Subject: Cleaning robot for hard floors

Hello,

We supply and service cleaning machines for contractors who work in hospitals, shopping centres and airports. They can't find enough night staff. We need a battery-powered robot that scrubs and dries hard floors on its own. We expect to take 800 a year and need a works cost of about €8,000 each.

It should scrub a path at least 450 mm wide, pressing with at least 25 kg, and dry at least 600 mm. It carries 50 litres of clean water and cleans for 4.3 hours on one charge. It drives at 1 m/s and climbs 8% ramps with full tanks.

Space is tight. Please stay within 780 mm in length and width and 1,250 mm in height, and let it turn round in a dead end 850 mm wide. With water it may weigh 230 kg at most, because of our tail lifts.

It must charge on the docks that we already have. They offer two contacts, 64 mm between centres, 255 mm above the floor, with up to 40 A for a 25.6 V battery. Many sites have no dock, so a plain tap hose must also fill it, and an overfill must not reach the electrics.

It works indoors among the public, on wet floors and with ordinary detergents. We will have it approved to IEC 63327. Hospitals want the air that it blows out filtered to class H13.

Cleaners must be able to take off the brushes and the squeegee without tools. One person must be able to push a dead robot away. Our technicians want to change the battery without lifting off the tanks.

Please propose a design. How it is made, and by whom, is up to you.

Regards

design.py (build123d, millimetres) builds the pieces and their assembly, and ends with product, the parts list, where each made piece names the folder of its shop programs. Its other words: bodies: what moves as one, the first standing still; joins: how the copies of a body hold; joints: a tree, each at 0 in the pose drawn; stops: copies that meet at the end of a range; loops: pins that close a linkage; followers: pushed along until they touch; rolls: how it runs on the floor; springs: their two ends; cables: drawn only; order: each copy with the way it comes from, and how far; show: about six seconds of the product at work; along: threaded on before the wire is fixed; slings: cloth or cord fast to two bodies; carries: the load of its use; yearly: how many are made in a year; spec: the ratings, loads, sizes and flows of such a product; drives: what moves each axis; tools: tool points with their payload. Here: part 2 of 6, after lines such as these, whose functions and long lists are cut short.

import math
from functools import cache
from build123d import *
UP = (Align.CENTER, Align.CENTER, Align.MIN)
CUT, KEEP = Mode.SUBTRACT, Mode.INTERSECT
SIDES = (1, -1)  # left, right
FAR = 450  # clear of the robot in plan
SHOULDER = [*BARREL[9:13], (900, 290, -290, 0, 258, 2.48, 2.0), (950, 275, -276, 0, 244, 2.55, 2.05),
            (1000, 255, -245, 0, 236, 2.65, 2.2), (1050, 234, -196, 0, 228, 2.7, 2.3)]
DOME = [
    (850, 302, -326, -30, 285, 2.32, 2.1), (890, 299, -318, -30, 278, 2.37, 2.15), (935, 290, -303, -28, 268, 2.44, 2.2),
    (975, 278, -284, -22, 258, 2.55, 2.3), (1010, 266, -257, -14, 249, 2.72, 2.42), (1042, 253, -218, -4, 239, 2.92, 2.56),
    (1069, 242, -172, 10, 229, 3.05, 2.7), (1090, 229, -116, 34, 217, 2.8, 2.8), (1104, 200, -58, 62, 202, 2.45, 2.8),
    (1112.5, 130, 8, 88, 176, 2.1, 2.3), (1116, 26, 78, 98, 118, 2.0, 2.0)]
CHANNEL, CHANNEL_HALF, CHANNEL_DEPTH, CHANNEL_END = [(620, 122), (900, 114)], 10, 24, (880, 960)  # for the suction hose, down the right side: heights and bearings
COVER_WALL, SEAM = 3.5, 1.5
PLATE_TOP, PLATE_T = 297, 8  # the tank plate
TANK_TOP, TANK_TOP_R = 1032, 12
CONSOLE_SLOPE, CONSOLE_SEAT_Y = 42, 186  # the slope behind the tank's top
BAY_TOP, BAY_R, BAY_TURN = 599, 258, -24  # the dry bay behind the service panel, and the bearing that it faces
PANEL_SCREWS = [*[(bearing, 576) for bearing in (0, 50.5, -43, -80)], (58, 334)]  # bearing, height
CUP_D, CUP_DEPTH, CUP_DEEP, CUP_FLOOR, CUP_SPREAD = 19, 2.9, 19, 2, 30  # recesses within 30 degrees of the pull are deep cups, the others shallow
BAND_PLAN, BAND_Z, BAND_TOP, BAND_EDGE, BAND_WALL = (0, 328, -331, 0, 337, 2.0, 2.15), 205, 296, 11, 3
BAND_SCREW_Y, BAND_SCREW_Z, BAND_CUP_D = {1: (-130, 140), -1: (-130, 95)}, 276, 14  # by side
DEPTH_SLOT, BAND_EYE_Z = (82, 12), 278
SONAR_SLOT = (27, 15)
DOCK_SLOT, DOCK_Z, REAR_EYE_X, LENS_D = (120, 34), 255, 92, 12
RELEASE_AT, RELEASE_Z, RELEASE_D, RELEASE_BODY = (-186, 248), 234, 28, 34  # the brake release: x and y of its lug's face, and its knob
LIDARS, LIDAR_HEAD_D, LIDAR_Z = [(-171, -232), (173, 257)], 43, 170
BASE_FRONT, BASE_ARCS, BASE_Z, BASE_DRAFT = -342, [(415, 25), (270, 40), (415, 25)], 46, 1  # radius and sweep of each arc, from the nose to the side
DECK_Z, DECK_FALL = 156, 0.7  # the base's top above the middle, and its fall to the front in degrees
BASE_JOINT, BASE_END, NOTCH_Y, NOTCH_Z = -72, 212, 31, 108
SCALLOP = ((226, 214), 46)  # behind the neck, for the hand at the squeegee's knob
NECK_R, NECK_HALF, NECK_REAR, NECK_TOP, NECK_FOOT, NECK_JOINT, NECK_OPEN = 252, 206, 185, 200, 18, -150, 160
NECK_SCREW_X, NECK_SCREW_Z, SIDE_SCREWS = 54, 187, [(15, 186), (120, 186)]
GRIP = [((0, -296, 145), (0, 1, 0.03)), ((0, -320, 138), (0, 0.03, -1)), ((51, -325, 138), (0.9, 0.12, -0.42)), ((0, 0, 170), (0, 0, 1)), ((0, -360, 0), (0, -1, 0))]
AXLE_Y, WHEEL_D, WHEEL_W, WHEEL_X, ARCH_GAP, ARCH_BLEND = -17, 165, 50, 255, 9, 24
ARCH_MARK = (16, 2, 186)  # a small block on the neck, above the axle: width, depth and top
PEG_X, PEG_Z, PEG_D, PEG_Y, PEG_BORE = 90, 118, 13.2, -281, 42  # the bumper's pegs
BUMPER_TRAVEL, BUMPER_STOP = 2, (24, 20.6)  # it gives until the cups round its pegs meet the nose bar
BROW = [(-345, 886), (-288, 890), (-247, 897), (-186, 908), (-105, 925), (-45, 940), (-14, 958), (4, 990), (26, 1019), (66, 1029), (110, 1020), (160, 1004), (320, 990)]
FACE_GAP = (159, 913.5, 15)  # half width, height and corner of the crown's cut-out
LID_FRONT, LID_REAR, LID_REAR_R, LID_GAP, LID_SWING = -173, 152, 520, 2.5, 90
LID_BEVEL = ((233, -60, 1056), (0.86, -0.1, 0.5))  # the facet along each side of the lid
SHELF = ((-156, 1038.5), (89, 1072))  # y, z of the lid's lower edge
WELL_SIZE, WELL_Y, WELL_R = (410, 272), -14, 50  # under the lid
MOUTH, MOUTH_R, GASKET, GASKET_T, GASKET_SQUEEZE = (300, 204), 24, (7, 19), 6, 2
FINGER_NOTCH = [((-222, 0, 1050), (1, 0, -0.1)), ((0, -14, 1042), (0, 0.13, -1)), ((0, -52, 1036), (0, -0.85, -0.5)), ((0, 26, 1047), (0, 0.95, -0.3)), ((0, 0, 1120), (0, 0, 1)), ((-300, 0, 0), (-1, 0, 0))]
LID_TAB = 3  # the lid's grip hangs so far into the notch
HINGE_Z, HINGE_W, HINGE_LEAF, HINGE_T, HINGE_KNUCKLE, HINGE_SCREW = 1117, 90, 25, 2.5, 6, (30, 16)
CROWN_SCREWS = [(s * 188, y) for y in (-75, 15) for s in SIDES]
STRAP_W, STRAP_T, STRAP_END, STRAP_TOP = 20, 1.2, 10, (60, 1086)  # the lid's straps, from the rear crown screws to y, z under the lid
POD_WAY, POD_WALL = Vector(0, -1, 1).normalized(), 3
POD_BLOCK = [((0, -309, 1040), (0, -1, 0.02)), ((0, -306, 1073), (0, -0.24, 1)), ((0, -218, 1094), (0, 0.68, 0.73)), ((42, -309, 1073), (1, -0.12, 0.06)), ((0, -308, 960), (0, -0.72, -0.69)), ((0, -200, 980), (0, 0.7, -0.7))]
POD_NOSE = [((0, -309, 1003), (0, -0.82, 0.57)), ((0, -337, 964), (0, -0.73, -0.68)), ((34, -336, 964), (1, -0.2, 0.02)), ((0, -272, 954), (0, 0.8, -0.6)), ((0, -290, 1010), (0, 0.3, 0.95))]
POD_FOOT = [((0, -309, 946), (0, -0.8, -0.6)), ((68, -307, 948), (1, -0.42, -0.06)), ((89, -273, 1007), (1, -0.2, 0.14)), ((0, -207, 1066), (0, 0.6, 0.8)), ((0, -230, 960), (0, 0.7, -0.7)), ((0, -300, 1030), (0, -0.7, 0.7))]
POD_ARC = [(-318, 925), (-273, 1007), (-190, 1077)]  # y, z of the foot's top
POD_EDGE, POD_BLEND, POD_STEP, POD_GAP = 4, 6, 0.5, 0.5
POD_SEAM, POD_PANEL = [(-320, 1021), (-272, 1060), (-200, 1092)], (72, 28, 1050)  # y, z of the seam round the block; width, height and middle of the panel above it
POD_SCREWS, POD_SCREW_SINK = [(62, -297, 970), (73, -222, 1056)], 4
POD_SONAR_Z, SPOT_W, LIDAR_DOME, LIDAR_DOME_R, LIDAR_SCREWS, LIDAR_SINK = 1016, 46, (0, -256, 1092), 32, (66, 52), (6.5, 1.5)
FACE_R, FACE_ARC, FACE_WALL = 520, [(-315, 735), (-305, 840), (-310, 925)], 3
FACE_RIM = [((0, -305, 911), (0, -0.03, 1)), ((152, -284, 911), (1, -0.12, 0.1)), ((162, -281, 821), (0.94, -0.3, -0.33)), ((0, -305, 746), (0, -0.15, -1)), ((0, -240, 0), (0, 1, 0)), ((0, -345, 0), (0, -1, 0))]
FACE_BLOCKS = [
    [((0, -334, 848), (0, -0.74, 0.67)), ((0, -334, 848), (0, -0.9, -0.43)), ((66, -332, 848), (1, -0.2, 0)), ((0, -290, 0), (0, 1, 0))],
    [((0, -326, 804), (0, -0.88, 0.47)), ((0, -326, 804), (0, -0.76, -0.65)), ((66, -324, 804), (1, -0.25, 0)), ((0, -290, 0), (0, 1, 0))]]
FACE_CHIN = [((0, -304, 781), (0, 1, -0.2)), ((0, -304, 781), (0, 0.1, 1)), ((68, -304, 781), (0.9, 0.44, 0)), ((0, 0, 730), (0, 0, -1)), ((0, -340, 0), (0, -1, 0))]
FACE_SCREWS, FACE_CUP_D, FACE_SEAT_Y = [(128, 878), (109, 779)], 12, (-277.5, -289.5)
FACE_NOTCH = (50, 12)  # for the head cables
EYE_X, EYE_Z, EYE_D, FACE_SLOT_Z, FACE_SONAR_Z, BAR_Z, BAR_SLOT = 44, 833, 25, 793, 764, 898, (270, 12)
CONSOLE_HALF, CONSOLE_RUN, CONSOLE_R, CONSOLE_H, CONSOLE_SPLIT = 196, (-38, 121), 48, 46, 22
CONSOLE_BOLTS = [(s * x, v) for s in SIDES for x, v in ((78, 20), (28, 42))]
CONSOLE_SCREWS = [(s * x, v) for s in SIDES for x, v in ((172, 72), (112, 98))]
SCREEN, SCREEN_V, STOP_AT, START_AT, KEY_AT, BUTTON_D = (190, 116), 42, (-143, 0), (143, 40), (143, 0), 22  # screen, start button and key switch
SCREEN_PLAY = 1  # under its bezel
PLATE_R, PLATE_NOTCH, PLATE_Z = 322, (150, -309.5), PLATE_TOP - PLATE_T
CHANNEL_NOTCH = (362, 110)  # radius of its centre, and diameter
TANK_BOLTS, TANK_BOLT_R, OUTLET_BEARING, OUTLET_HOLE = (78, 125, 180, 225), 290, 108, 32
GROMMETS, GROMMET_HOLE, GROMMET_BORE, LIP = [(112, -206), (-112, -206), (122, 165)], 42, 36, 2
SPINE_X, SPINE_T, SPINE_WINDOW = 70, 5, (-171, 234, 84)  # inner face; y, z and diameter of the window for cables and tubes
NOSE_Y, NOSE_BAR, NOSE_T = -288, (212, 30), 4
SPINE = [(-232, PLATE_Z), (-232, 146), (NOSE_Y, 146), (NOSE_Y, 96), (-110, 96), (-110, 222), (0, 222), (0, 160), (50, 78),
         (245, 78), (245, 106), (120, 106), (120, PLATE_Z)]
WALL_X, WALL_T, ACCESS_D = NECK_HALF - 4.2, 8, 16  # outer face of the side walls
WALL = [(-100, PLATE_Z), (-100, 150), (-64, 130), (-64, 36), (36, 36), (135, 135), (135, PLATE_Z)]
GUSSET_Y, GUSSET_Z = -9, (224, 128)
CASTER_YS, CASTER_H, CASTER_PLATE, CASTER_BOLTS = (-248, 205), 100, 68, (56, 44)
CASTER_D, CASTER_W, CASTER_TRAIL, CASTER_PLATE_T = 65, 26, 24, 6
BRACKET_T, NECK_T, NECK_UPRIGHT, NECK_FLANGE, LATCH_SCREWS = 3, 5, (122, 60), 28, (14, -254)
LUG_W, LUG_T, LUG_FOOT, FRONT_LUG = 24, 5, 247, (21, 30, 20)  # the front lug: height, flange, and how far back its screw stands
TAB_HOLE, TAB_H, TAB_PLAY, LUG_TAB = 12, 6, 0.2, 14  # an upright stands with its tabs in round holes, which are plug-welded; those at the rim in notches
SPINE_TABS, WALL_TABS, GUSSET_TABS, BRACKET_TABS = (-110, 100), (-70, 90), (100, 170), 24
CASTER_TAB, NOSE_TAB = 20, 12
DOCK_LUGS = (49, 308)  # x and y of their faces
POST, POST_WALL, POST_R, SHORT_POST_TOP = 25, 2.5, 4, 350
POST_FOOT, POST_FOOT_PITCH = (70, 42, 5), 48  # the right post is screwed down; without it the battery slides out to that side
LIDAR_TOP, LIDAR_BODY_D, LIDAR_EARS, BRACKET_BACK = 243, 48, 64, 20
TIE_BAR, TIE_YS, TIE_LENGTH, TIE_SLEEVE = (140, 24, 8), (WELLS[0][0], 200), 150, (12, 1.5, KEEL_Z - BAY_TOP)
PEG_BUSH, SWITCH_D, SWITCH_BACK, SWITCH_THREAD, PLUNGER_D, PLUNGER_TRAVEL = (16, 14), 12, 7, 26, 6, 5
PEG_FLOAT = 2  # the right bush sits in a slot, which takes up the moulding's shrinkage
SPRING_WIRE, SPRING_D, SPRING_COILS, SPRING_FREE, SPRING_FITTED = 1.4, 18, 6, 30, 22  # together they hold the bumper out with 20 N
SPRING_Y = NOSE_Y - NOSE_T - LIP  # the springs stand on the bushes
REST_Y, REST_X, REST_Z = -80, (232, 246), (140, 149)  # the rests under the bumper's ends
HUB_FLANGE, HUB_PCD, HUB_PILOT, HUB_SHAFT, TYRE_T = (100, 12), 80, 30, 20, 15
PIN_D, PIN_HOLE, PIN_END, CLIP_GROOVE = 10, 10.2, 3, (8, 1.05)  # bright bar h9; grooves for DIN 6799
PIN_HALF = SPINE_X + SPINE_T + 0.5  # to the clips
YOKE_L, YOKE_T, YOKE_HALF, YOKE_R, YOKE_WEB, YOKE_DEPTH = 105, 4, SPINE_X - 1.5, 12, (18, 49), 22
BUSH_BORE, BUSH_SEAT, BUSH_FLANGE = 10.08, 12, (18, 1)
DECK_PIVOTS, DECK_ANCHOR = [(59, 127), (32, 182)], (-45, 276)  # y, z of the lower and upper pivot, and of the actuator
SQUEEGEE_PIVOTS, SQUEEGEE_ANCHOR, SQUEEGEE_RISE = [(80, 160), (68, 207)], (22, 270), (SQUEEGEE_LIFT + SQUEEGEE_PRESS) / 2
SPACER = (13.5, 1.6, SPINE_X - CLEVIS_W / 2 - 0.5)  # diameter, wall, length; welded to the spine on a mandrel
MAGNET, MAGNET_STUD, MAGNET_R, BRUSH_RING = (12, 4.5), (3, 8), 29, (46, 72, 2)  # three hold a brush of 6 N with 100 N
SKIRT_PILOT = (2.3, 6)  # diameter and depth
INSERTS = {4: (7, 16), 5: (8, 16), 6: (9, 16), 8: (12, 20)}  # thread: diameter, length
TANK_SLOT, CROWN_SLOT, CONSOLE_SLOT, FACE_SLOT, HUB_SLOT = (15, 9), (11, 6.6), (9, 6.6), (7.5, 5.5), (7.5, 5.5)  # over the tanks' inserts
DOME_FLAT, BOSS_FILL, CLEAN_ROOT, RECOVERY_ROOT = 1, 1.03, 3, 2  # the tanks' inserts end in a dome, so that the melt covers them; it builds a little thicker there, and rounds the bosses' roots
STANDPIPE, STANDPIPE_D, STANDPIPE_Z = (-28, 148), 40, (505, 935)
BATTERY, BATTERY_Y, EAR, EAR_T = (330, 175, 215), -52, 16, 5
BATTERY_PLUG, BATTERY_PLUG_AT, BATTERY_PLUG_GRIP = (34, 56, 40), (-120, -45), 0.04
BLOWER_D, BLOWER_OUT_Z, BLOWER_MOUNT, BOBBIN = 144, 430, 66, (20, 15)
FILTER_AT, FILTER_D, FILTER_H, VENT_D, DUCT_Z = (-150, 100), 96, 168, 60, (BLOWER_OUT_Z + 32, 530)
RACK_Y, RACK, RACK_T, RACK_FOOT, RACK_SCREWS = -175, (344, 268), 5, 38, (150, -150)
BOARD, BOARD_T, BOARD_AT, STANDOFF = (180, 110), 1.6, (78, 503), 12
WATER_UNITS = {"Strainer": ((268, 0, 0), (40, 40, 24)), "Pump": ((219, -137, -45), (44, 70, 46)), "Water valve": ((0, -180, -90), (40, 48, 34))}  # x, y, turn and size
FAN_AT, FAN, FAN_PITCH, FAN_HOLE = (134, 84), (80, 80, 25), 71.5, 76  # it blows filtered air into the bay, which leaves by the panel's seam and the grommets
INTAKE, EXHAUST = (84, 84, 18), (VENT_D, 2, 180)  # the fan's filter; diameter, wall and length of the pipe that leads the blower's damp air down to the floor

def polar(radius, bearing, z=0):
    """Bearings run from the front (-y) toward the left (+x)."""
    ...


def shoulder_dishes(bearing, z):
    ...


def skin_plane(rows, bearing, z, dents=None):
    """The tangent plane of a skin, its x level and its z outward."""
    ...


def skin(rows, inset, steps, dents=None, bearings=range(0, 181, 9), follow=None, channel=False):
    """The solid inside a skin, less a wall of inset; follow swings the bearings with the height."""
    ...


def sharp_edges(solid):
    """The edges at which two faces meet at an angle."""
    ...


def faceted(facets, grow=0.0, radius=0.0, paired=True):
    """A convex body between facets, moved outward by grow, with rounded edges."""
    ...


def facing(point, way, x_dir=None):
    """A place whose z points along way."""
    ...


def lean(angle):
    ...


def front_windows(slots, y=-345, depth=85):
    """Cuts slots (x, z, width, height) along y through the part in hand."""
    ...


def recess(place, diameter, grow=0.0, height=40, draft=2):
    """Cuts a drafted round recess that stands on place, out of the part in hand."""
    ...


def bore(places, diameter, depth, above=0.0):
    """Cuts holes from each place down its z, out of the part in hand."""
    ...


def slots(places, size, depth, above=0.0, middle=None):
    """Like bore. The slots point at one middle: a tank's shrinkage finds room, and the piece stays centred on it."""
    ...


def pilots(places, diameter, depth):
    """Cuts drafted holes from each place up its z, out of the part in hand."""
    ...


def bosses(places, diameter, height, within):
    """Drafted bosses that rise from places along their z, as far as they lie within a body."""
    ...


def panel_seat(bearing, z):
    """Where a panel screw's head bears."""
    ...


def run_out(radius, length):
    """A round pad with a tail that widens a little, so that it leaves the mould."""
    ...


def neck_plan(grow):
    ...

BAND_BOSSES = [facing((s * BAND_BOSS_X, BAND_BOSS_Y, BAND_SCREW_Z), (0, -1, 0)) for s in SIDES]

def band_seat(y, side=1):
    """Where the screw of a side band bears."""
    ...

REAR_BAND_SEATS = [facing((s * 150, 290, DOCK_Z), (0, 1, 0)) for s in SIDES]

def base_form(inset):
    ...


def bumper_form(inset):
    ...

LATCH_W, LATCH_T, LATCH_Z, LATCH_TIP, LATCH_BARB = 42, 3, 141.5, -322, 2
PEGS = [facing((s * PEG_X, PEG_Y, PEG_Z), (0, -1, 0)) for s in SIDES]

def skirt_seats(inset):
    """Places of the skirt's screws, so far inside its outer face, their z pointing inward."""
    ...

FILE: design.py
def spring_cups():
    """Round each peg: a cup that stops the bumper, and four ribs that seat its spring."""
    rims = [peg * Pos(0, 0, PEG_Y - NOSE_Y + NOSE_T + BUMPER_TRAVEL) for peg in PEGS]
    with BuildPart() as cups:
        add(bosses(rims, BUMPER_STOP[0], 45, base_form(COVER_WALL / 2)))
        pilots(rims, BUMPER_STOP[1], 45)
        for peg in PEGS:
            for turn in (45, -45):
                with BuildSketch(Plane(peg).offset(PEG_Y - SPRING_Y + SPRING_FITTED)):
                    Rectangle(BUMPER_STOP[0] - 2, 1.8, rotation=turn)
                extrude(amount=20, taper=-1)
        add(base_form(COVER_WALL / 2), mode=KEEP)
    return cups.part


@cache
def bumper_blank():
    with BuildPart() as pads:
        for seat in skirt_seats(0):
            extrude(seat * run_out(2.7, -math.copysign(56, seat.position.X)), amount=8, dir=-Plane(seat).z_dir)
        add(base_form(COVER_WALL / 2), mode=KEEP)
    with BuildPart() as bumper:
        add(bumper_form(0))
        add(bumper_form(COVER_WALL), mode=CUT)
        add(pads.part)
        with Locations((0, BASE_JOINT - BUMPER_TRAVEL, BASE_Z)):
            Box(2 * FAR, FAR, 200, align=(Align.CENTER, Align.MAX, Align.MIN), mode=KEEP)
        extrude(Pos(0, -BUMPER_TRAVEL) * neck_plan(NECK_FOOT + SEAM), amount=BAND_TOP, mode=CUT)
        with Locations((0, GRIP[0][0][1], LATCH_Z)):
            Box(LATCH_W + 2, 12, LATCH_T + 3, align=UP, mode=CUT)
            with Locations((0, 0, -LATCH_BARB - 0.3)):
                Box(LATCH_W / 2 + 2, 12, LATCH_T, align=(Align.CENTER, Align.MAX, Align.MIN), mode=CUT)
        add(spring_cups())
        add(bosses(PEGS, PEG_D, 60, base_form(COVER_WALL / 2)))
        pilots(PEGS, PEG_D - 3.4, PEG_BORE)
    return bumper.part


def make_bumper():
    with BuildPart() as bumper:
        add(bumper_blank())
        bore(skirt_seats(0), *SKIRT_PILOT)
    return bumper.part


@cache
def plinth_form(inset):
    """The base with its neck and the left wheel arch."""
    with BuildPart() as form:
        add(base_form(inset))
        extrude(Plane.XY.offset(DECK_Z - 16) * neck_plan(1 - inset), amount=90, taper=1.5)
        fillet([e for e in sharp_edges(form.part) if abs(e.center().Z - DECK_Z) < 10 and e.is_interior], 12 + inset)
        with BuildSketch(Plane.XY.offset(WHEEL_D / 2)) as section:
            r, x = WHEEL_D / 2 + ARCH_GAP - inset, WHEEL_X + WHEEL_W + 9 - inset / 2
            Polygon((150, AXLE_Y), (x + 20, AXLE_Y), (x + 20, AXLE_Y + r - 22), (x, AXLE_Y + r), (150, AXLE_Y + r + 6), align=None)
            fillet(section.vertices().sort_by_distance((x, AXLE_Y + r))[0], ARCH_BLEND - inset)
        arch = revolve(axis=Axis((0, AXLE_Y, WHEEL_D / 2), (1, 0, 0)), mode=Mode.PRIVATE)
        add(arch.split(Plane.XY.offset(DECK_Z - 10)))
    return form.part


def side_seat(y, z, side=1):
    return facing((side * (NECK_HALF - 1), y, z), (side, 0, 0))


NECK_BRACKET_Y = -240
NECK_SEATS = [facing((s * NECK_SCREW_X, NECK_BRACKET_Y - BAND_WALL, NECK_SCREW_Z), (0, -1, 0)) for s in SIDES]


@cache
def neck_form(inset):
    with BuildPart() as form:
        add(plinth_form(inset))
        if not inset:
            with BuildSketch(Plane.XY.offset(ARCH_MARK[2])):
                with Locations((NECK_HALF - ARCH_MARK[1] / 2, AXLE_Y)):
                    Rectangle(3 * ARCH_MARK[1], ARCH_MARK[0])
            extrude(amount=WHEEL_D + ARCH_GAP - ARCH_MARK[2], taper=-1)
        grow = min(inset, BAND_WALL - 0.1)
        # The screws' recesses run up under the band
        for seat in NECK_SEATS if inset else [*NECK_SEATS, *[side_seat(*s) for s in SIDE_SCREWS]]:
            way = Plane(seat).z_dir
            floor = Plane(seat.position, x_dir=Vector(0, 0, 1) - way * 0.01, z_dir=way + Vector(0, 0, 0.01)).offset(-grow)
            extrude(floor * run_out(5.5 + grow, 40), amount=10, dir=floor.z_dir, mode=CUT)
    return form.part


@cache
def plinth_shell():
    with BuildPart() as shell:
        add(neck_form(0))
        add(neck_form(COVER_WALL), mode=CUT)
        with Locations((0, 0, BASE_Z)):
            Box(2 * FAR, 2 * BASE_END + 300, NECK_TOP - BASE_Z, align=UP, mode=KEEP)
    return shell.part


@cache
def cover_blank():
    with BuildPart() as cover:
        add(plinth_shell())
        with BuildSketch():
            add(neck_plan(NECK_FOOT - SEAM / 3))
            with Locations((0, BASE_JOINT + SEAM / 3)):
                Rectangle(FAR, FAR, align=Align.MIN)
            with Locations((NECK_OPEN, NECK_JOINT + SEAM / 3)):
                Rectangle(FAR, BASE_END - NECK_JOINT, align=Align.MIN, mode=KEEP)
            add(Pos(SCALLOP[0]) * Face(Wire.make_circle(SCALLOP[1])) - neck_plan(5), mode=CUT)
        extrude(amount=BAND_TOP, mode=KEEP)
        with BuildSketch(Plane.YZ) as notch:
            Polygon((NOTCH_Y - 2, 0), (FAR, 0), (FAR, NOTCH_Z), (NOTCH_Y + 2, NOTCH_Z), align=None)
            fillet(notch.vertices().sort_by_distance((0, NOTCH_Z))[0], 10)
        extrude(amount=FAR, mode=CUT)
    return cover.part


@cache
def make_left_cover():
    with BuildPart() as cover:
        add(cover_blank())
        bore([side_seat(*s) for s in SIDE_SCREWS], 5.5, 8, above=1)
    return cover.part


def make_right_cover():
    with BuildPart() as cover:
        add(make_left_cover().mirror(Plane.YZ))
    return cover.part


@cache
def neck_cover_blank():
    with BuildPart() as cover:
        add(plinth_shell())
        with BuildSketch():
            add(neck_plan(NECK_FOOT - SEAM / 3))
            with Locations((0, NECK_JOINT - SEAM / 3)):
                Rectangle(2 * FAR, FAR, align=(Align.CENTER, Align.MAX), mode=KEEP)
        extrude(amount=BAND_TOP, mode=KEEP)
    return cover.part


def make_neck_cover():
    with BuildPart() as cover:
        add(neck_cover_blank())
        bore(NECK_SEATS, 5.5, 8, above=1)
    return cover.part


@cache
def dome(inset):
    return skin(DOME, inset, 3)


def lid_room(grow):
    """What the lid takes out of the dome."""
    (y0, z0), (y1, z1) = SHELF
    with BuildPart() as room:
        with Locations((0, LID_REAR - LID_REAR_R, TANK_TOP - 20)):
            Cone(LID_REAR_R + grow - 3, LID_REAR_R + grow + 1, 120, align=UP, rotation=(0, 0, -90))
        split(bisect_by=Plane((0, LID_FRONT - grow, z0 + 30), z_dir=(0, 1, 0.04)))
        split(bisect_by=Plane((0, y0, z0 - grow), z_dir=(0, z0 - z1, y1 - y0)))
    return room.part


def hinge_pad(inset):
    with BuildPart() as pad:
        with BuildSketch(Plane.XY.offset(HINGE_Z - inset)):
            with Locations((0, LID_REAR)):
                RectangleRounded(HINGE_W + 6 - inset, 2 * HINGE_LEAF + 6 - inset, 6)
        extrude(amount=-14, taper=-20)
    return pad.part


POD_CABLE_Z = 1010


def pod_seats(depth):
    """Places along the pod's four screws, so far under the pod's foot."""
    return [facing(Vector(s * x, y, z) - POD_WAY * depth, POD_WAY) for s in SIDES for x, y, z in POD_SCREWS]


CONSOLE = Plane((0, CONSOLE_SEAT_Y, TANK_TOP), x_dir=(1, 0, 0), z_dir=(0, lean(CONSOLE_SLOPE), 1))  # its y runs down the slope
HINGE_SEATS = {way: [Pos(s * HINGE_SCREW[0], LID_REAR + way * HINGE_SCREW[1], HINGE_Z) for s in SIDES] for way in (1, -1)}


def console_plan(grow):
    with BuildSketch() as plan:
        with Locations((0, sum(CONSOLE_RUN) / 2)):
            RectangleRounded(2 * (CONSOLE_HALF + grow), CONSOLE_RUN[1] - CONSOLE_RUN[0] + 2 * grow, CONSOLE_R + grow)
    return plan.sketch


@cache
def crown_form(inset):
    with BuildPart() as form:
        add(dome(inset))
        add(hinge_pad(inset))
        add(lid_room(inset), mode=CUT)
        with BuildSketch(Plane.XY.offset(TANK_TOP + COVER_WALL - inset)):
            with Locations((0, WELL_Y)):
                RectangleRounded(WELL_SIZE[0] + 2 * inset, WELL_SIZE[1] + 2 * inset, WELL_R + inset)
        extrude(amount=60, taper=-2, mode=CUT)
        add(faceted(FINGER_NOTCH, inset, 3, paired=False), mode=CUT)
    return form.part


def mouth_plan(grow):
    with BuildSketch() as plan:
        with Locations((0, WELL_Y)):
            RectangleRounded(MOUTH[0] + 2 * grow, MOUTH[1] + 2 * grow, MOUTH_R + grow)
    return plan.sketch


def hinge_bosses(way):
    """They take the inserts of the fixed (1) or the moving (-1) leaf."""
    return bosses([seat * Pos(0, 0, -13) for seat in HINGE_SEATS[way]], INSERTS[4][0] + 5, 12, hinge_pad(-1))


@cache
def crown_blank():
    with BuildPart() as crown:
        add(crown_form(0))
        add(crown_form(COVER_WALL), mode=CUT)
        with BuildSketch(Plane.YZ):
            with BuildLine():
                brow = Spline(*BROW)
                Polyline(brow @ 1, (BROW[-1][0], 800), (BROW[0][0], 800), brow @ 0)
            make_face()
        extrude(amount=FAR, both=True, mode=CUT)
        with BuildSketch(Plane.XZ.offset(200)):
            with Locations((0, FACE_GAP[1] - 50)):
                RectangleRounded(2 * FACE_GAP[0], 100, FACE_GAP[2])
        extrude(amount=150, mode=CUT)
        extrude(CONSOLE.offset(-12) * console_plan(SEAM), amount=120, mode=CUT)
        with Locations((0, CONSOLE_SEAT_Y - 10, TANK_TOP + 10)):
            Box(2 * (CONSOLE_HALF + SEAM), 200, 200, align=(Align.CENTER, Align.MIN, Align.MAX), mode=CUT)
        add(hinge_bosses(1))
        extrude(Plane.XY.offset(TANK_TOP - 1) * mouth_plan(GASKET[1]), amount=COVER_WALL + 2, mode=CUT)
        slots([Pos(x, y, TANK_TOP + COVER_WALL) for x, y in CROWN_SCREWS], CROWN_SLOT, 5)
        bore(HINGE_SEATS[1], *INSERTS[4])
    return crown.part


def make_crown():
    with BuildPart() as crown:
        add(crown_blank())
        bore(pod_seats(POD_SCREW_SINK + 2.5), INSERTS[4][0], 16)
        bore([skin_plane(DOME, 0, POD_CABLE_Z).location], 20, 6, above=2)
    return crown.part


@cache
def lid_form(inset):
    with BuildPart() as form:
        add(dome(inset))
        add(hinge_pad(inset))
        for s in SIDES:
            (x, y, z), (u, v, w) = LID_BEVEL
            split(bisect_by=Plane((s * x, y, z), z_dir=(s * u, v, w)).offset(-inset), keep=Keep.BOTTOM)
    return form.part


STRAP_SEATS = [Pos(x, *STRAP_TOP) for x, _ in CROWN_SCREWS[2:]]


def make_lid():
    with BuildPart() as rib:
        foot = Plane.XY.offset(TANK_TOP + GASKET_T - GASKET_SQUEEZE)
        extrude(foot * mouth_plan(sum(GASKET) / 2 + 0.8), amount=80, taper=-0.55)
        extrude(foot * mouth_plan(sum(GASKET) / 2 - 0.8), amount=80, taper=0.55, mode=CUT)
        add(dome(COVER_WALL / 2), mode=KEEP)
    with BuildPart() as lid:
        add(lid_form(0))
        add(lid_form(COVER_WALL), mode=CUT)
        add(lid_room(-LID_GAP) + (faceted(FINGER_NOTCH, -LID_GAP, paired=False) & lid_room(LID_TAB)), mode=KEEP)
        add(rib.part)
        add(hinge_bosses(-1))
        bore(HINGE_SEATS[-1], *INSERTS[4])
        add(bosses(STRAP_SEATS, INSERTS[4][0] + 6, 30, dome(COVER_WALL / 2)))
        bore(flipped(STRAP_SEATS), *INSERTS[4])
    return lid.part


def under_arc(points, inset):
    """What lies under an arc through points (y, z), from side to side."""
    arc = Edge.make_three_point_arc(*points)
    return Pos(0, arc.arc_center.X, arc.arc_center.Y) * Cylinder(arc.radius - inset, 2 * FAR, rotation=(0, 90, 0), mode=Mode.PRIVATE)


@cache
def pod_form(inset):
    proud = 0 if inset else POD_STEP  # under its seam the block stands a little proud
    with BuildPart() as form:
        add(faceted(POD_FOOT, -inset, 8))
        add(under_arc(POD_ARC, inset), mode=KEEP)
        fillet(sharp_edges(form.part), POD_EDGE - inset)
        add(faceted(POD_BLOCK, proud - inset, 5))
        fillet([e for e in sharp_edges(form.part) if e.is_interior and e.length > 80], POD_BLEND + inset)
        if proud:
            add(faceted(POD_BLOCK, 2, 5) - faceted(POD_BLOCK, 0, 5) - under_arc(POD_SEAM, 0), mode=CUT)
            front = Plane(POD_BLOCK[0][0], x_dir=(1, 0, 0), z_dir=POD_BLOCK[0][1]).offset(-POD_STEP)
            with BuildSketch(front):
                with Locations((0, POD_PANEL[2] - front.origin.Z)):
                    RectangleRounded(*POD_PANEL[:2], 4)
            extrude(amount=3, dir=POD_WAY, mode=CUT)
        add(faceted(POD_NOSE, -inset, 4))
        for seat in pod_seats(POD_SCREW_SINK):
            recess(seat, 9.5, min(inset, 2.5), 14)
    return form.part


POD_TOP = Plane(POD_BLOCK[1][0], x_dir=(1, 0, 0), z_dir=POD_BLOCK[1][1])
LIDAR_SEAT = Plane(Vector(LIDAR_DOME).project_to_plane(POD_TOP), x_dir=(1, 0, 0), z_dir=POD_TOP.z_dir)
LIDAR_SEATS = [LIDAR_SEAT.location * Pos(s * LIDAR_SCREWS[0] / 2, way * LIDAR_SCREWS[1] / 2) for s in SIDES for way in SIDES]
SPOT = Plane(POD_NOSE[1][0], x_dir=(1, 0, 0), z_dir=POD_NOSE[1][1])  # its y runs up to the nose's tip


@cache
def pod_blank():
    with BuildPart() as pod:
        add(pod_form(0))
        add(pod_form(POD_WALL), mode=CUT)
        add(dome(-POD_GAP), mode=CUT)
        with BuildSketch(SPOT.offset(5)):
            with Locations((0, -40)):
                RectangleRounded(SPOT_W, 66, 6)
        extrude(amount=-16, mode=CUT)
    return pod.part


def make_brow_pod():
    with BuildPart() as pod:
        add(pod_blank())
        bore([LIDAR_SEAT.location], 2 * LIDAR_DOME_R + 1, POD_WALL + 0.5, above=2)
        bore(LIDAR_SEATS, 3.4, POD_WALL + 0.5, above=1)
        bore(LIDAR_SEATS, *LIDAR_SINK, above=1)
        front_windows([(0, POD_SONAR_Z, *SONAR_SLOT)], depth=42)
        bore(pod_seats(POD_SCREW_SINK), 4.5, 8, above=1)
    return pod.part


FACE_SEATS = [facing((s * x, y, z), (0, -1, 0)) for s in SIDES for (x, z), y in zip(FACE_SCREWS, FACE_SEAT_Y)]


@cache
def face_form(inset):
    axis_y = FACE_ARC[1][0] + FACE_R
    with BuildPart() as form:
        with BuildSketch(Plane.YZ):
            with BuildLine():
                front = ThreePointArc(*[(y + inset, z) for y, z in FACE_ARC])
                Polyline(front @ 1, (axis_y, FACE_ARC[2][1]), (axis_y, FACE_ARC[0][1]), front @ 0)
            make_face()
        add(revolve(axis=Axis((0, axis_y, 0), (0, 0, 1)), revolution_arc=90, mode=Mode.PRIVATE).rotate(Axis((0, axis_y, 0), (0, 0, 1)), -45))
        add(faceted(FACE_RIM, -inset, 13), mode=KEEP)
        add(faceted(FACE_CHIN, inset), mode=CUT)
        for block in FACE_BLOCKS:
            add(faceted(block, -inset, 2.5))
        for seat in FACE_SEATS:
            recess(seat, FACE_CUP_D, min(inset, 2.5), 30)
    return form.part

@cache
def face_blank():
    with BuildPart() as face:
        add(face_form(0))
        add(face_form(FACE_WALL), mode=CUT)
        add(skin(SHOULDER, -0.6, 4, shoulder_dishes, range(0, 181, 6)), mode=CUT)
        front_windows([(0, BAR_Z, *BAR_SLOT), *[(s * EYE_X, EYE_Z, EYE_D, EYE_D) for s in SIDES],
                       (0, FACE_SLOT_Z, *DEPTH_SLOT), (0, FACE_SONAR_Z, *SONAR_SLOT)])
        slots(FACE_SEATS, FACE_SLOT, 8, above=1)
        front_windows([(0, FACE_RIM[0][0][2], *FACE_NOTCH)], -286, 20)
    return face.part


def make_face_cover():
    with BuildPart() as face:
        add(face_blank())
        front_windows([(0, EYE_Z, LENS_D, LENS_D)])
    return face.part


@cache
def console_form(inset, top):
    """One half of the console, built on its seat."""
    height, draft = (CONSOLE_H - CONSOLE_SPLIT, 14) if top else (-CONSOLE_SPLIT, 20)
    with BuildPart() as form:
        extrude(Plane.XY.offset(CONSOLE_SPLIT) * console_plan(-inset), amount=height - math.copysign(inset, height), taper=draft)
        fillet(form.faces().sort_by(Axis.Z)[-1 if top else 0].edges(), 9 - inset)
    return form.part


CONSOLE_SEATS = [Pos(x, v, CONSOLE_SPLIT + CUP_FLOOR) for x, v in CONSOLE_SCREWS]


@cache
def console_top_form(inset):
    with BuildPart() as form:
        add(console_form(inset, True))
        for seat in CONSOLE_SEATS:
            recess(seat, 9.5, min(inset, CUP_FLOOR), 30, 1)
    return form.part


def make_console_top():
    with BuildPart() as top:
        add(console_top_form(0))
        add(console_top_form(BAND_WALL), mode=CUT)
        bore(CONSOLE_SEATS, 4.5, 4, above=1)
        with BuildSketch(Plane.XY.offset(CONSOLE_H)):
            with Locations((0, SCREEN_V)):
                RectangleRounded(*[s + SCREEN_PLAY for s in SCREEN], 5)
            with Locations(STOP_AT, START_AT, KEY_AT):
                Circle(BUTTON_D / 2 + 0.15)
        extrude(amount=-BAND_WALL, mode=CUT)
    return top.part


CONSOLE_NOTCH = (32, 38, 13)  # x, width and depth of the cable notch


def make_console_base():
    with BuildPart() as base:
        add(console_form(0, False))
        add(console_form(BAND_WALL, False), mode=CUT)
        add(bosses(flipped(below(CONSOLE_SEATS, CUP_FLOOR)), 8.5, 30, console_form(1, False)))
        pilots(flipped(below(CONSOLE_SEATS, CUP_FLOOR)), 3.5, CONSOLE_SPLIT - 2.2)
        slots([Pos(x, v, BAND_WALL) for x, v in CONSOLE_BOLTS], CONSOLE_SLOT, BAND_WALL)
        with BuildSketch(Plane.XZ.offset(-CONSOLE_RUN[0] + 1)):
            with Locations((CONSOLE_NOTCH[0], CONSOLE_SPLIT)):
                Trapezoid(CONSOLE_NOTCH[1], CONSOLE_NOTCH[2], 80, rotation=180, align=(Align.CENTER, Align.MIN))
        extrude(amount=-12, mode=CUT)
    return base.part


# ---------------------------------------------------------------- shared features
def holes(points, diameter):
    """Cuts round holes in the sketch in hand."""
    with Locations(*points):
        Circle(diameter / 2, mode=CUT)


def rod(diameter, z0, z1, at=(0, 0), mode=Mode.ADD):
    """An upright cylinder in the part in hand."""
    with Locations((*at, z0)):
        Cylinder(diameter / 2, z1 - z0, align=UP, mode=mode)


def turned(profile, mode=Mode.ADD):
    """Revolves corners (radius, z) about z, in the part in hand."""
    with BuildSketch(Plane.XZ) as section:
        Polygon(*profile, align=None)
    revolve(section.sketch, axis=Axis.Z, mode=mode)


def block(size, z0, z1, radius, at=(0, 0), mode=Mode.ADD):
    """An upright block with round corners, in the part in hand."""
    with BuildSketch(Plane.XY.offset(z0)) as plan:
        with Locations(at):
            RectangleRounded(*size[:2], radius)
    extrude(plan.sketch, amount=z1 - z0, mode=mode)


def corners(width, length):
    return [(s * width / 2, way * length / 2) for s in SIDES for way in SIDES]


def circle_of(radius, count, start=0.0):
    return [tuple(polar(radius, start + 360 * k / count))[:2] for k in range(count)]


def angle_section(a, b, t):
    """A strip bent square, with legs along +x and +y from its outer corner and an inside radius of one thickness."""
    with BuildSketch() as section:
        RectangleRounded(2 * a, 2 * b, 2 * t, align=Align.MIN)
        with Locations((t, t)):
            RectangleRounded(2 * a, 2 * b, t, align=Align.MIN, mode=CUT)
        Rectangle(a, b, align=Align.MIN, mode=KEEP)
    return section.sketch


def curved_strip(centre_y, radius, t, span, z0, z1):
    """A rolled strip in the part in hand, span degrees to each side of straight back."""
    with BuildSketch(Plane((0, centre_y, 0), x_dir=polar(1, 180 - span), z_dir=polar(1, 90 - span))) as section:
        with Locations((radius, z0)):
            Rectangle(t, z1 - z0, align=Align.MIN)
    revolve(section.sketch, axis=Axis((0, centre_y, 0), (0, 0, 1)), revolution_arc=2 * span)


def tube(diameter, wall, length):
    with BuildPart() as cut:
        rod(diameter, 0, length)
        rod(diameter - 2 * wall, 0, length, mode=CUT)
    return cut.part


def tabs(marks, t):
    """Tabs on the top edge of the upright in hand, which is t thick; their corners fit a hole of the tank plate."""
    with Locations(*[(mark, PLATE_Z) for mark in marks]):
        Rectangle(round(math.sqrt((TAB_HOLE - TAB_PLAY) ** 2 - t**2), 1), TAB_H, align=(Align.CENTER, Align.MIN))


def rim_notches(places, width, depth):
    """Cuts notches in the sketch in hand, from so far behind each upright's face out through the rim."""
    for place in places:
        with Locations(place * Pos(0, depth + TAB_PLAY / 2)):
            Rectangle(width + TAB_PLAY, 3 * POST, align=(Align.CENTER, Align.MAX), mode=CUT)


def upright(seat, depth, z=0):
    """The place of an upright whose outer face lies so far behind a screw's seat, and looks along its -y."""
    face = Plane(seat).offset(-depth)
    return Plane((face.origin.X, face.origin.Y, z), x_dir=Vector(0, 0, 1).cross(face.z_dir), z_dir=(0, 0, 1)).location


def below(places, depth):
    return [p * Pos(0, 0, -depth) for p in places]


def flipped(places):
    return [p * Rot(180, 0, 0) for p in places]


def on_plan(places):
    return [tuple(p.position)[:2] for p in places]


# ---------------------------------------------------------------- standard parts
HEADS = {"ISO7380": {3: (5.7, 1.65, 2), 4: (7.6, 2.2, 2.5), 5: (9.5, 2.75, 3), 6: (10.5, 3.3, 4)},
         "ISO7380-2": {6: (13.6, 3.3, 4)}, "ISO4762": {8: (13, 8, 6)},
         "TAPPING": {2.9: (5.5, 2.4, 2), 4.2: (8, 3.5, 3)}}  # diameter, height, key
WASHER_T = 1.6


@cache
def screw(standard, d, length):
    head, height, key = HEADS[standard][d]
    tip = (d * 0.1, d * 0.8) if standard == "TAPPING" else (d * 0.4, d * 0.1)
    crown = [(head / 2, height * 0.9), (head * 0.45, height)] if standard == "ISO4762" else [(head / 2, height * 0.2), (head * 0.43, height * 0.6), (head * 0.29, height)]
    if standard == "ISO7380-2":
        crown = [(head / 2, 1.2), (head * 0.37, 1.2), (head * 0.31, height * 0.75), (head * 0.22, height)]
    with BuildPart() as part:
        turned([(0, -length), (tip[0], -length), (d / 2, tip[1] - length), (d / 2, 0), (head / 2, 0), *crown, (0, height)])
        with BuildSketch(Plane.XY.offset(height)):
            RegularPolygon(key / 2, 6, major_radius=False)
        extrude(amount=-0.6 * height, mode=CUT)
    return part.part


def domed_length(d):
    return INSERTS[d][1] - 2 + (INSERTS[d][0] - DOME_FLAT) / 2


def pin_room(diameter, length, inset, above=4):
    """A pin with a domed end; with the tank's wall, the boss that the melt builds over it."""
    with BuildPart() as room:
        rod(diameter + 2 * inset, -length - inset, above)
        fillet(room.edges().sort_by(Axis.Z)[0], (diameter - DOME_FLAT) / 2 + inset)
    return room.part


@cache
def make_insert(d):
    """Knurled insert or rivet nut with a closed end."""
    diameter, length = INSERTS[d]
    with BuildPart() as insert:
        turned([(d / 2, 0), (diameter / 2, 0), (diameter / 2, 0.6 - length), (diameter / 2 - 0.6, -length), (0, -length), (0, 2 - length), (d / 2, 2 - length)])
    return insert.part


@cache
def make_domed_insert(d):
    """It is moulded into a tank."""
    with BuildPart() as insert:
        add(pin_room(INSERTS[d][0], domed_length(d), 0, 0))
        rod(d, 2 - INSERTS[d][1], 0, mode=CUT)
    return insert.part


@cache
def make_e_clip():
    with BuildPart() as clip:
        with BuildSketch():
            Circle(8)
            Circle(CLIP_GROOVE[0] / 2, mode=CUT)
            Polygon((0, -2.6), (9, -4), (9, 4), (0, 2.6), align=None, mode=CUT)
        extrude(amount=1)
    return clip.part


@cache
def make_link_bush():
    with BuildPart() as bush:
        rod(BUSH_FLANGE[0], 0, BUSH_FLANGE[1])
        rod(BUSH_SEAT, -YOKE_T - 1, 0)
        rod(BUSH_BORE, -YOKE_T - 1, BUSH_FLANGE[1], mode=CUT)
    return bush.part


@cache
def grommet(hole, bore_d, grip, barb=0.8):
    with BuildPart() as ring:
        turned([(bore_d / 2, LIP), (hole / 2 + 1.5, LIP), (hole / 2 + 1.5, 0), (hole / 2, 0), (hole / 2, -grip), (hole / 2 + barb, -grip), (hole / 2, -grip - LIP), (bore_d / 2, -grip - LIP)])
    return ring.part


@cache
def panel_nut(d):
    with BuildPart() as nut:
        with BuildSketch():
            RegularPolygon(d / 2 + 3, 6, major_radius=False)
            Circle(d / 2, mode=CUT)
        extrude(amount=4)
    return nut.part


@cache
def make_tie_washer():
    return tube(16, 3.8, WASHER_T)


@cache
def make_large_washer():
    return tube(18, 5.8, WASHER_T)


@cache
def make_magnet():
    with BuildPart() as magnet:
        rod(MAGNET_STUD[0], MAGNET[1], MAGNET[1] + MAGNET_STUD[1])
        rod(MAGNET[0], 0, MAGNET[1])
    return magnet.part


@cache
def make_magnet_nut():
    with BuildPart() as nut:
        with BuildSketch():
            RegularPolygon(5.5 / 2, 6, major_radius=False)
        extrude(amount=2.4)
        rod(5.2, 2.4, 4)
        rod(MAGNET_STUD[0], 0, 4, mode=CUT)
    return nut.part


@cache
def make_stud():
    with BuildPart() as stud:
        rod(6, 0, 20)
        chamfer(stud.edges().sort_by(Axis.Z)[-1], 0.6)
    return stud.part


@cache
def make_standoff():
    return tube(4.2, 0.6, STANDOFF)

# ---------------------------------------------------------------- places of the units that the tank plate carries
def ear_places(place, width):
    """Where the two screws of a unit bear on its ears."""
    return [place * Pos(s * (width + EAR) / 2, 0, EAR_T) for s in SIDES]


WATER_PLACES = {name: Pos(x, y, PLATE_Z) * Rot(0, 0, turn) * Rot(0, 180, 0) for name, ((x, y, turn), _) in WATER_UNITS.items()}
WATER_SCREWS = [p for name, (_, size) in WATER_UNITS.items() for p in ear_places(WATER_PLACES[name], size[0])]
BATTERY_PLACE = Pos(0, BATTERY_Y, PLATE_TOP)
BATTERY_SCREWS = [p for way in SIDES for p in ear_places(BATTERY_PLACE * Pos(0, way * BATTERY[1] / 3), BATTERY[0])]
PLUG_PLACE = BATTERY_PLACE * Pos(*BATTERY_PLUG_AT, BATTERY[2])
BLOWER_TURN = math.degrees(math.atan2(FILTER_AT[1] - STANDPIPE[1], FILTER_AT[0] - STANDPIPE[0]))
BLOWER_PLACE = Pos(*STANDPIPE, PLATE_TOP) * Rot(0, 0, BLOWER_TURN)  # its outlet points along x
BOBBINS = [BLOWER_PLACE * Pos(p) for p in circle_of(BLOWER_MOUNT, 3, 30)]
FILTER_PLACE = Pos(*FILTER_AT, PLATE_TOP) * Rot(0, 0, BLOWER_TURN + 90)  # its inlet points along y
FILTER_SCREWS = ear_places(FILTER_PLACE, FILTER_D)
RACK_FEET = [Pos(s * RACK_SCREWS[0], RACK_SCREWS[1], PLATE_TOP + RACK_T) for s in SIDES]
TANK_SCREWS = flipped([Pos(polar(TANK_BOLT_R, b, PLATE_Z)) for b in TANK_BOLTS])
OUTLET = Pos(polar(TANK_BOLT_R, OUTLET_BEARING, PLATE_TOP)) * Rot(180, 0, 0)
FAN_PLACE = Pos(*FAN_AT, PLATE_TOP)
FAN_SCREWS = [FAN_PLACE * Pos(*p, FAN[2]) for p in corners(FAN_PITCH, FAN_PITCH)]
INTAKE_PLACE = Pos(*FAN_AT, PLATE_Z) * Rot(0, 180, 0)
INTAKE_SCREWS = ear_places(INTAKE_PLACE, INTAKE[0])
BAND_SEATS = [*[band_seat(y, s) for s in SIDES for y in BAND_SCREW_Y[s]], *REAR_BAND_SEATS]
DOCK_SEATS = [facing((s * DOCK_LUGS[0], DOCK_LUGS[1] + EAR_T, BAND_SCREW_Z), (0, 1, 0)) for s in SIDES]
RELEASE_SEATS = [facing((RELEASE_AT[0], RELEASE_AT[1] + EAR_T, z), (0, 1, 0)) for z in (BAND_SCREW_Z, DOCK_Z)]
LUGS = [*[upright(seat, BAND_WALL) for seat in BAND_SEATS], *[upright(seat, EAR_T) for seat in (*DOCK_SEATS, RELEASE_SEATS[0])]]
FRONT_LUGS = [upright(boss, 0) for boss in BAND_BOSSES]
FRONT_LUG_SCREWS = [lug * Pos(0, FRONT_LUG[2], PLATE_TOP) for lug in FRONT_LUGS]
PANEL_SEATS = [panel_seat(*s) for s in PANEL_SCREWS]
POSTS = [upright(seat, CUP_FLOOR) for seat in PANEL_SEATS]
FOOT_HOLES = [(s * POST_FOOT_PITCH / 2, POST + 10) for s in SIDES]
FOOT_SCREWS = [POSTS[3] * Pos(*at, PLATE_TOP + POST_FOOT[2]) for at in FOOT_HOLES]
SCANNERS = [Plane((x, y, LIDAR_TOP), x_dir=(-y, x, 0), z_dir=(0, 0, 1)).location for x, y in LIDARS]
TAB_HOLES = [*[(s * x, y) for s in SIDES for x, ys in ((SPINE_X + SPINE_T / 2, SPINE_TABS), (WALL_X - WALL_T / 2, WALL_TABS)) for y in ys],
             *[(s * x, GUSSET_Y) for s in SIDES for x in GUSSET_TABS],
             *on_plan([p * Pos(s * BRACKET_TABS, BRACKET_BACK - BRACKET_T / 2) for p in SCANNERS for s in SIDES])]
PLATE_TAPS = {4: on_plan(FAN_SCREWS), 5: on_plan([*WATER_SCREWS, *BOBBINS, *FILTER_SCREWS, *RACK_FEET, *INTAKE_SCREWS, *FOOT_SCREWS]), 6: on_plan(BATTERY_SCREWS)}


# ---------------------------------------------------------------- welded chassis
def make_tank_plate():
    with BuildPart() as plate:
        with BuildSketch(Plane.XY.offset(PLATE_Z)):
            Circle(PLATE_R)
            with Locations((0, PLATE_NOTCH[1])):
                Rectangle(2 * PLATE_NOTCH[0], 50, align=(Align.CENTER, Align.MAX), mode=CUT)
            holes([polar(CHANNEL_NOTCH[0], -CHANNEL[0][1])], CHANNEL_NOTCH[1])
            holes(on_plan([OUTLET]), OUTLET_HOLE)
            holes(GROMMETS, GROMMET_HOLE)
            holes([FILTER_AT], VENT_D + 0.3)
            holes([FAN_AT], FAN_HOLE)
            holes(on_plan(FRONT_LUG_SCREWS), 5.8)
            holes(TAB_HOLES, TAB_HOLE)
            rim_notches(LUGS, LUG_TAB, LUG_T)
            rim_notches(POSTS, POST, POST)
            for d, points in PLATE_TAPS.items():
                holes(points, d)
        extrude(amount=PLATE_T)
        slots(TANK_SCREWS, TANK_SLOT, PLATE_T, middle=Vector())
    return plate.part


FRAME_PINS = [*DECK_PIVOTS, DECK_ANCHOR, *SQUEEGEE_PIVOTS, SQUEEGEE_ANCHOR]


def make_spine():
    with BuildPart() as spine:
        with BuildSketch(Plane.YZ) as outline:
            Polygon(*SPINE, align=None)
            fillet([outline.vertices().sort_by_distance(SPINE[k])[0] for k in (1, 4, 5, 6, 7, 8, 9, 11)], 10)
            tabs(SPINE_TABS, SPINE_T)
            with Locations((NOSE_Y, PEG_Z)):
                Rectangle(2 * NOSE_T - 1, NOSE_TAB)
            with Locations(*[(y, CASTER_H + CASTER_PLATE_T / 2) for y in CASTER_YS]):
                Rectangle(CASTER_TAB + TAB_PLAY, CASTER_PLATE_T + TAB_PLAY, mode=CUT)
            holes(FRAME_PINS, PIN_HOLE)
            holes([SPINE_WINDOW[:2]], SPINE_WINDOW[2])
        extrude(amount=SPINE_T, dir=(1, 0, 0))
    return spine.part


HUB_BOLTS = [(AXLE_Y + y, WHEEL_D / 2 + z) for y, z in circle_of(HUB_PCD / 2, 4, 45)]


def make_side_wall():
    with BuildPart() as wall:
        with BuildSketch(Plane.YZ) as outline:
            Polygon(*WALL, align=None)
            fillet([v for v in outline.vertices() if v.Y < PLATE_Z - 1], 16)
            tabs(WALL_TABS, WALL_T)
            holes([(AXLE_Y, WHEEL_D / 2)], HUB_PILOT + 0.3)
            holes(HUB_BOLTS, 9)
            holes(FRAME_PINS[:2] + FRAME_PINS[3:5], ACCESS_D)
            holes([DECK_ANCHOR, SQUEEGEE_ANCHOR], ACCESS_D - 2)
            holes(SIDE_SCREWS, 5)
        extrude(amount=WALL_T, dir=(1, 0, 0))
    return wall.part


def make_gusset():
    inner, outer = SPINE_X + SPINE_T, WALL_X - WALL_T
    with BuildPart() as gusset:
        with BuildSketch(Plane.XZ):
            Polygon((inner, GUSSET_Z[0]), (inner + 16, GUSSET_Z[0]), (outer - 16, GUSSET_Z[1]), (outer, GUSSET_Z[1]), (outer, PLATE_Z), (inner, PLATE_Z), align=None)
            tabs(GUSSET_TABS, SPINE_T)
            holes([((inner + outer) / 2 + 10, PLATE_Z - 50)], 50)
        extrude(amount=SPINE_T / 2, both=True)
    return gusset.part


def make_caster_plate():
    with BuildPart() as plate:
        with BuildSketch():
            Rectangle(2 * SPINE_X, CASTER_PLATE)
            Rectangle(2 * (SPINE_X + SPINE_T), CASTER_TAB)
            holes(corners(*CASTER_BOLTS), 6)
        extrude(amount=CASTER_PLATE_T)
    return plate.part


def make_nose_bar():
    with BuildPart() as bar:
        with BuildSketch(Plane.XZ.offset(-NOSE_Y)):
            with Locations((0, PEG_Z)):
                RectangleRounded(*NOSE_BAR, 8)
            holes([(PEG_X, PEG_Z)], PEG_BUSH[0])
            with Locations((-PEG_X, PEG_Z)):
                SlotCenterToCenter(PEG_FLOAT, PEG_BUSH[0], mode=CUT)
            with Locations(*[(s * (SPINE_X + SPINE_T / 2), PEG_Z) for s in SIDES]):
                Rectangle(SPINE_T + TAB_PLAY, NOSE_TAB + TAB_PLAY, mode=CUT)
            holes([(0, PEG_Z)], SWITCH_D + 0.3)
        extrude(amount=NOSE_T)
    return bar.part


def make_bumper_rest():
    top = DECK_Z - COVER_WALL + (REST_Y - NOSE_T / 2) * lean(DECK_FALL) - 0.05
    with BuildPart() as rest:
        with BuildSketch(Plane.XZ) as outline:
            Polygon((WALL_X, REST_Z[0]), (REST_X[1], REST_Z[0]), (REST_X[1], top), (REST_X[0], top), (REST_X[0] - 6, REST_Z[1]), (WALL_X, REST_Z[1]), align=None)
            fillet(outline.vertices().group_by(Axis.X)[-1], 3)
        extrude(amount=NOSE_T / 2, both=True)
    return rest.part


def make_bumper_spring():
    return tube(SPRING_D, SPRING_WIRE, SPRING_FITTED)


LATCH_SEATS = [Pos(s * LATCH_SCREWS[0], LATCH_SCREWS[1], LATCH_Z + LATCH_T) for s in SIDES]


def make_neck_bracket():
    corner = Plane((0, NECK_BRACKET_Y + NECK_T, LATCH_Z - NECK_T), x_dir=(0, -1, 0), z_dir=(-1, 0, 0))
    with BuildPart() as bracket:
        extrude(corner * angle_section(NECK_FLANGE + NECK_T, NECK_UPRIGHT[1], NECK_T), amount=SPINE_X, both=True)
        with Locations(*[(s * (SPINE_X + NECK_UPRIGHT[0] / 2), NECK_BRACKET_Y - NECK_T - 3, 0) for s in SIDES]):
            Box(2 * SPINE_X, 20, FAR, align=(Align.CENTER, Align.MIN, Align.MIN), mode=CUT)
        bore(NECK_SEATS, 5, 12)
        bore(LATCH_SEATS, 4, 10)
    return bracket.part


def make_band_lug():
    with BuildPart() as lug:
        with BuildSketch(Plane.XZ) as outline:
            with Locations((0, PLATE_Z)):
                Rectangle(LUG_W, PLATE_Z - LUG_FOOT, align=(Align.CENTER, Align.MAX))
                Rectangle(LUG_TAB, TAB_H, align=(Align.CENTER, Align.MIN))
            fillet(outline.vertices().group_by(Axis.Y)[0], 6)
            holes([(0, BAND_SCREW_Z), (0, DOCK_Z)], 5)
        extrude(amount=-LUG_T)
    return lug.part


def make_front_lug():
    """It is screwed to the front band on the bench; its flange slides under the tank plate."""
    height, flange, back = FRONT_LUG
    with BuildPart() as lug:
        extrude(Plane((0, 0, PLATE_Z), x_dir=(0, 1, 0), z_dir=(-1, 0, 0)) * angle_section(flange, height, BRACKET_T), amount=LUG_W / 2, both=True)
        bore([facing((0, 0, BAND_SCREW_Z), (0, -1, 0))], 4.5, BRACKET_T)
        bore([Pos(0, back, PLATE_Z)], 5, BRACKET_T)
    return lug.part


def post(top, screw_z):
    with BuildPart() as part:
        block((POST, POST), PLATE_Z, top, POST_R, (0, POST / 2))
        block((POST - 2 * POST_WALL,) * 2, PLATE_Z, top, POST_R - POST_WALL, (0, POST / 2), CUT)
        bore([facing((0, 0, screw_z), (0, -1, 0))], INSERTS[6][0], POST_WALL)
    return part.part


def make_post():
    return post(BAY_TOP, PANEL_SCREWS[0][1])


def make_short_post():
    return post(SHORT_POST_TOP, PANEL_SCREWS[-1][1])


def make_post_foot():
    with BuildPart() as foot:
        with BuildSketch(Plane.XY.offset(PLATE_TOP)):
            with Locations((0, POST_R)):
                RectangleRounded(*POST_FOOT[:2], 8, align=(Align.CENTER, Align.MIN))
            Rectangle(POST + TAB_PLAY, POST, align=(Align.CENTER, Align.MIN), mode=CUT)
            holes(FOOT_HOLES, 5.5)
        extrude(amount=POST_FOOT[2])
    return foot.part


def make_exhaust_pipe():
    return tube(*EXHAUST)


def make_lidar_bracket():
    """Its upright stands toward the robot's middle, at +y."""
    with BuildPart() as bracket:
        extrude(Plane((0, BRACKET_BACK, 0), x_dir=(0, -1, 0), z_dir=(-1, 0, 0)) * angle_section(30, PLATE_Z - LIDAR_TOP, BRACKET_T), amount=LIDAR_EARS / 2 + 8, both=True)
        fillet(bracket.edges().filter_by(Axis.Z).group_by(Axis.Y)[0], 8)
        with BuildSketch(Plane((0, BRACKET_BACK, -LIDAR_TOP), x_dir=(1, 0, 0), z_dir=(0, -1, 0))):
            tabs([s * BRACKET_TABS for s in SIDES], BRACKET_T)
        extrude(amount=BRACKET_T)
        bore([Pos(s * LIDAR_EARS / 2, 0, BRACKET_T) for s in SIDES], 3, BRACKET_T)
    return bracket.part


def make_latch():
    """Its barb drops in front of the sill of the bumper's window. A finger lifts it with 14 N, and the bumper comes off the brushes."""
    sill = GRIP[0][0][1]
    with BuildPart() as latch:
        with BuildSketch(Plane.XY.offset(LATCH_Z)) as plan:
            with Locations((0, NECK_BRACKET_Y - 5)):
                Rectangle(LATCH_W, NECK_BRACKET_Y - 5 - LATCH_TIP, align=(Align.CENTER, Align.MAX))
            fillet(plan.vertices(), 6)
        extrude(amount=LATCH_T, taper=3)
        with BuildSketch(Plane.YZ):
            Polygon((sill, LATCH_Z), (sill, LATCH_Z - LATCH_BARB), (sill - 1.5, LATCH_Z - LATCH_BARB), (sill - 9, LATCH_Z), align=None)
        extrude(amount=LATCH_W / 4, both=True)
        bore(LATCH_SEATS, 4.5, LATCH_T)
    return latch.part


def make_tie_bar():
    with BuildPart() as bar:
        with BuildSketch():
            RectangleRounded(*TIE_BAR[:2], 6)
            Circle(4.5, mode=CUT)
        extrude(amount=TIE_BAR[2])
    return bar.part


def make_tie_sleeve():
    """The tie bolt is tightened against it, and so pulls neither on the insert nor on the tanks' walls."""
    return tube(*TIE_SLEEVE)


# ---------------------------------------------------------------- wheel drives and casters
TYRE_Z = WHEEL_X - WALL_X  # along the axle from the side wall


def make_wheel_stator():
    """The flange, brake housing and fixed shaft of a hub drive."""
    (flange, t), bolts = HUB_FLANGE, circle_of(HUB_PCD / 2, 4, 45)
    with BuildPart() as stator:
        turned([(0, -4), (HUB_PILOT / 2 - 1, -4), (HUB_PILOT / 2, -3), (HUB_PILOT / 2, 0), (flange / 2 - 4, 0), (flange / 2 - 4, t), (32, t), (32, t + 8), (42, t + 12),
                (42, TYRE_Z - 1), (HUB_SHAFT / 2, TYRE_Z - 1), (HUB_SHAFT / 2, TYRE_Z + 30), (HUB_SHAFT, TYRE_Z + 30), (HUB_SHAFT, TYRE_Z + 38), (0, TYRE_Z + 38)])
        for at in bolts:
            rod(18, 0, t, at)
            rod(8, 0, t, at, CUT)
    return stator.part


def make_wheel_rotor():
    rim, face = WHEEL_D / 2 - TYRE_T, TYRE_Z + WHEEL_W
    with BuildPart() as rotor:
        turned([(HUB_SHAFT / 2 + 0.05, TYRE_Z), (rim, TYRE_Z), (rim, face - 2), (rim - 12, face - 2), (rim - 18, face), (0, face), (0, TYRE_Z + 38.1),
                (HUB_SHAFT + 0.1, TYRE_Z + 38.1), (HUB_SHAFT + 0.1, TYRE_Z + 29.9), (HUB_SHAFT / 2 + 0.05, TYRE_Z + 29.9)])
    return rotor.part


def make_tyre():
    with BuildPart() as tyre:
        rod(WHEEL_D, TYRE_Z, TYRE_Z + WHEEL_W)
        fillet(tyre.edges().filter_by(GeomType.CIRCLE), 8)
        rod(WHEEL_D - 2 * TYRE_T, TYRE_Z, TYRE_Z + WHEEL_W, mode=CUT)
    return tyre.part


def make_caster_race():
    with BuildPart() as race:
        block([b + 16 for b in CASTER_BOLTS], CASTER_H - 3, CASTER_H, 8)
        rod(44, CASTER_H - 9, CASTER_H - 3)
        rod(12, CASTER_H - 20, CASTER_H - 9)
        rod(20, CASTER_H - 23, CASTER_H - 20)
        bore([Pos(*p, CASTER_H) for p in corners(*CASTER_BOLTS)], 6.6, 3)
    return race.part


def make_caster_fork():
    """With a spring can on each cheek."""
    axle, half = (CASTER_TRAIL, CASTER_D / 2), CASTER_W / 2 + 0.5
    with BuildPart() as fork:
        with BuildSketch(Plane.YZ) as cheek:
            Polygon((-14, CASTER_H - 12), (axle[0] - 9, axle[1] - 9), (axle[0] + 9, axle[1] - 9), (axle[0] + 9, axle[1] + 10), (14, CASTER_H - 12), align=None)
            fillet(cheek.vertices().group_by(Axis.Y)[0], 6)
        extrude(amount=half + 3, both=True)
        Box(2 * half, FAR, CASTER_H - 19.9, align=UP, mode=CUT)
        rod(46, CASTER_H - 19.9, CASTER_H - 9.1)
        rod(12.1, 60, CASTER_H, mode=CUT)
        for s in SIDES:
            rod(12, 52, CASTER_H - 18, (s * (half + 6.5), 10))
        with Locations((0, *axle)):
            Cylinder(4, 2 * half + 12, rotation=(0, 90, 0))
    return fork.part


def make_caster_wheel():
    with BuildPart() as wheel:
        Cylinder(CASTER_D / 2, CASTER_W)
        fillet(wheel.edges().filter_by(GeomType.CIRCLE), 5)
        Cylinder(4.05, CASTER_W, mode=CUT)
    return wheel.part


# ---------------------------------------------------------------- lifts
def make_yoke():
    """Two links and the web that keeps them parallel; its pivot is the x axis."""
    with BuildPart() as yoke:
        for s in SIDES:
            corner = Plane((s * YOKE_HALF, 0, YOKE_DEPTH), x_dir=(-s, 0, 0), z_dir=(0, -s, 0))
            extrude(corner * angle_section(YOKE_HALF, YOKE_DEPTH + YOKE_R + 1, YOKE_T), amount=2 * YOKE_L, both=True)
        with BuildSketch(Plane.YZ) as cheek:
            with Locations((YOKE_L / 2, 0)):
                SlotCenterToCenter(YOKE_L, 2 * YOKE_R)
            with Locations((YOKE_WEB[0], 0)):
                Rectangle(YOKE_WEB[1] - YOKE_WEB[0], YOKE_DEPTH + 1, align=Align.MIN)
            holes([(0, 0), (YOKE_L, 0)], BUSH_SEAT)
        extrude(cheek.sketch, amount=SPINE_X, both=True, mode=KEEP)
    return yoke.part


def make_link_pin():
    groove, end, r = PIN_HALF + CLIP_GROOVE[1], PIN_HALF + CLIP_GROOVE[1] + PIN_END, PIN_D / 2
    half = [(r, PIN_HALF), (CLIP_GROOVE[0] / 2, PIN_HALF), (CLIP_GROOVE[0] / 2, groove), (r, groove), (r, end - 0.8), (r - 0.8, end), (0, end)]
    with BuildPart() as pin:
        turned([*[(x, -z) for x, z in reversed(half)], *half])
    return pin.part


def make_spacer():
    return tube(*SPACER)
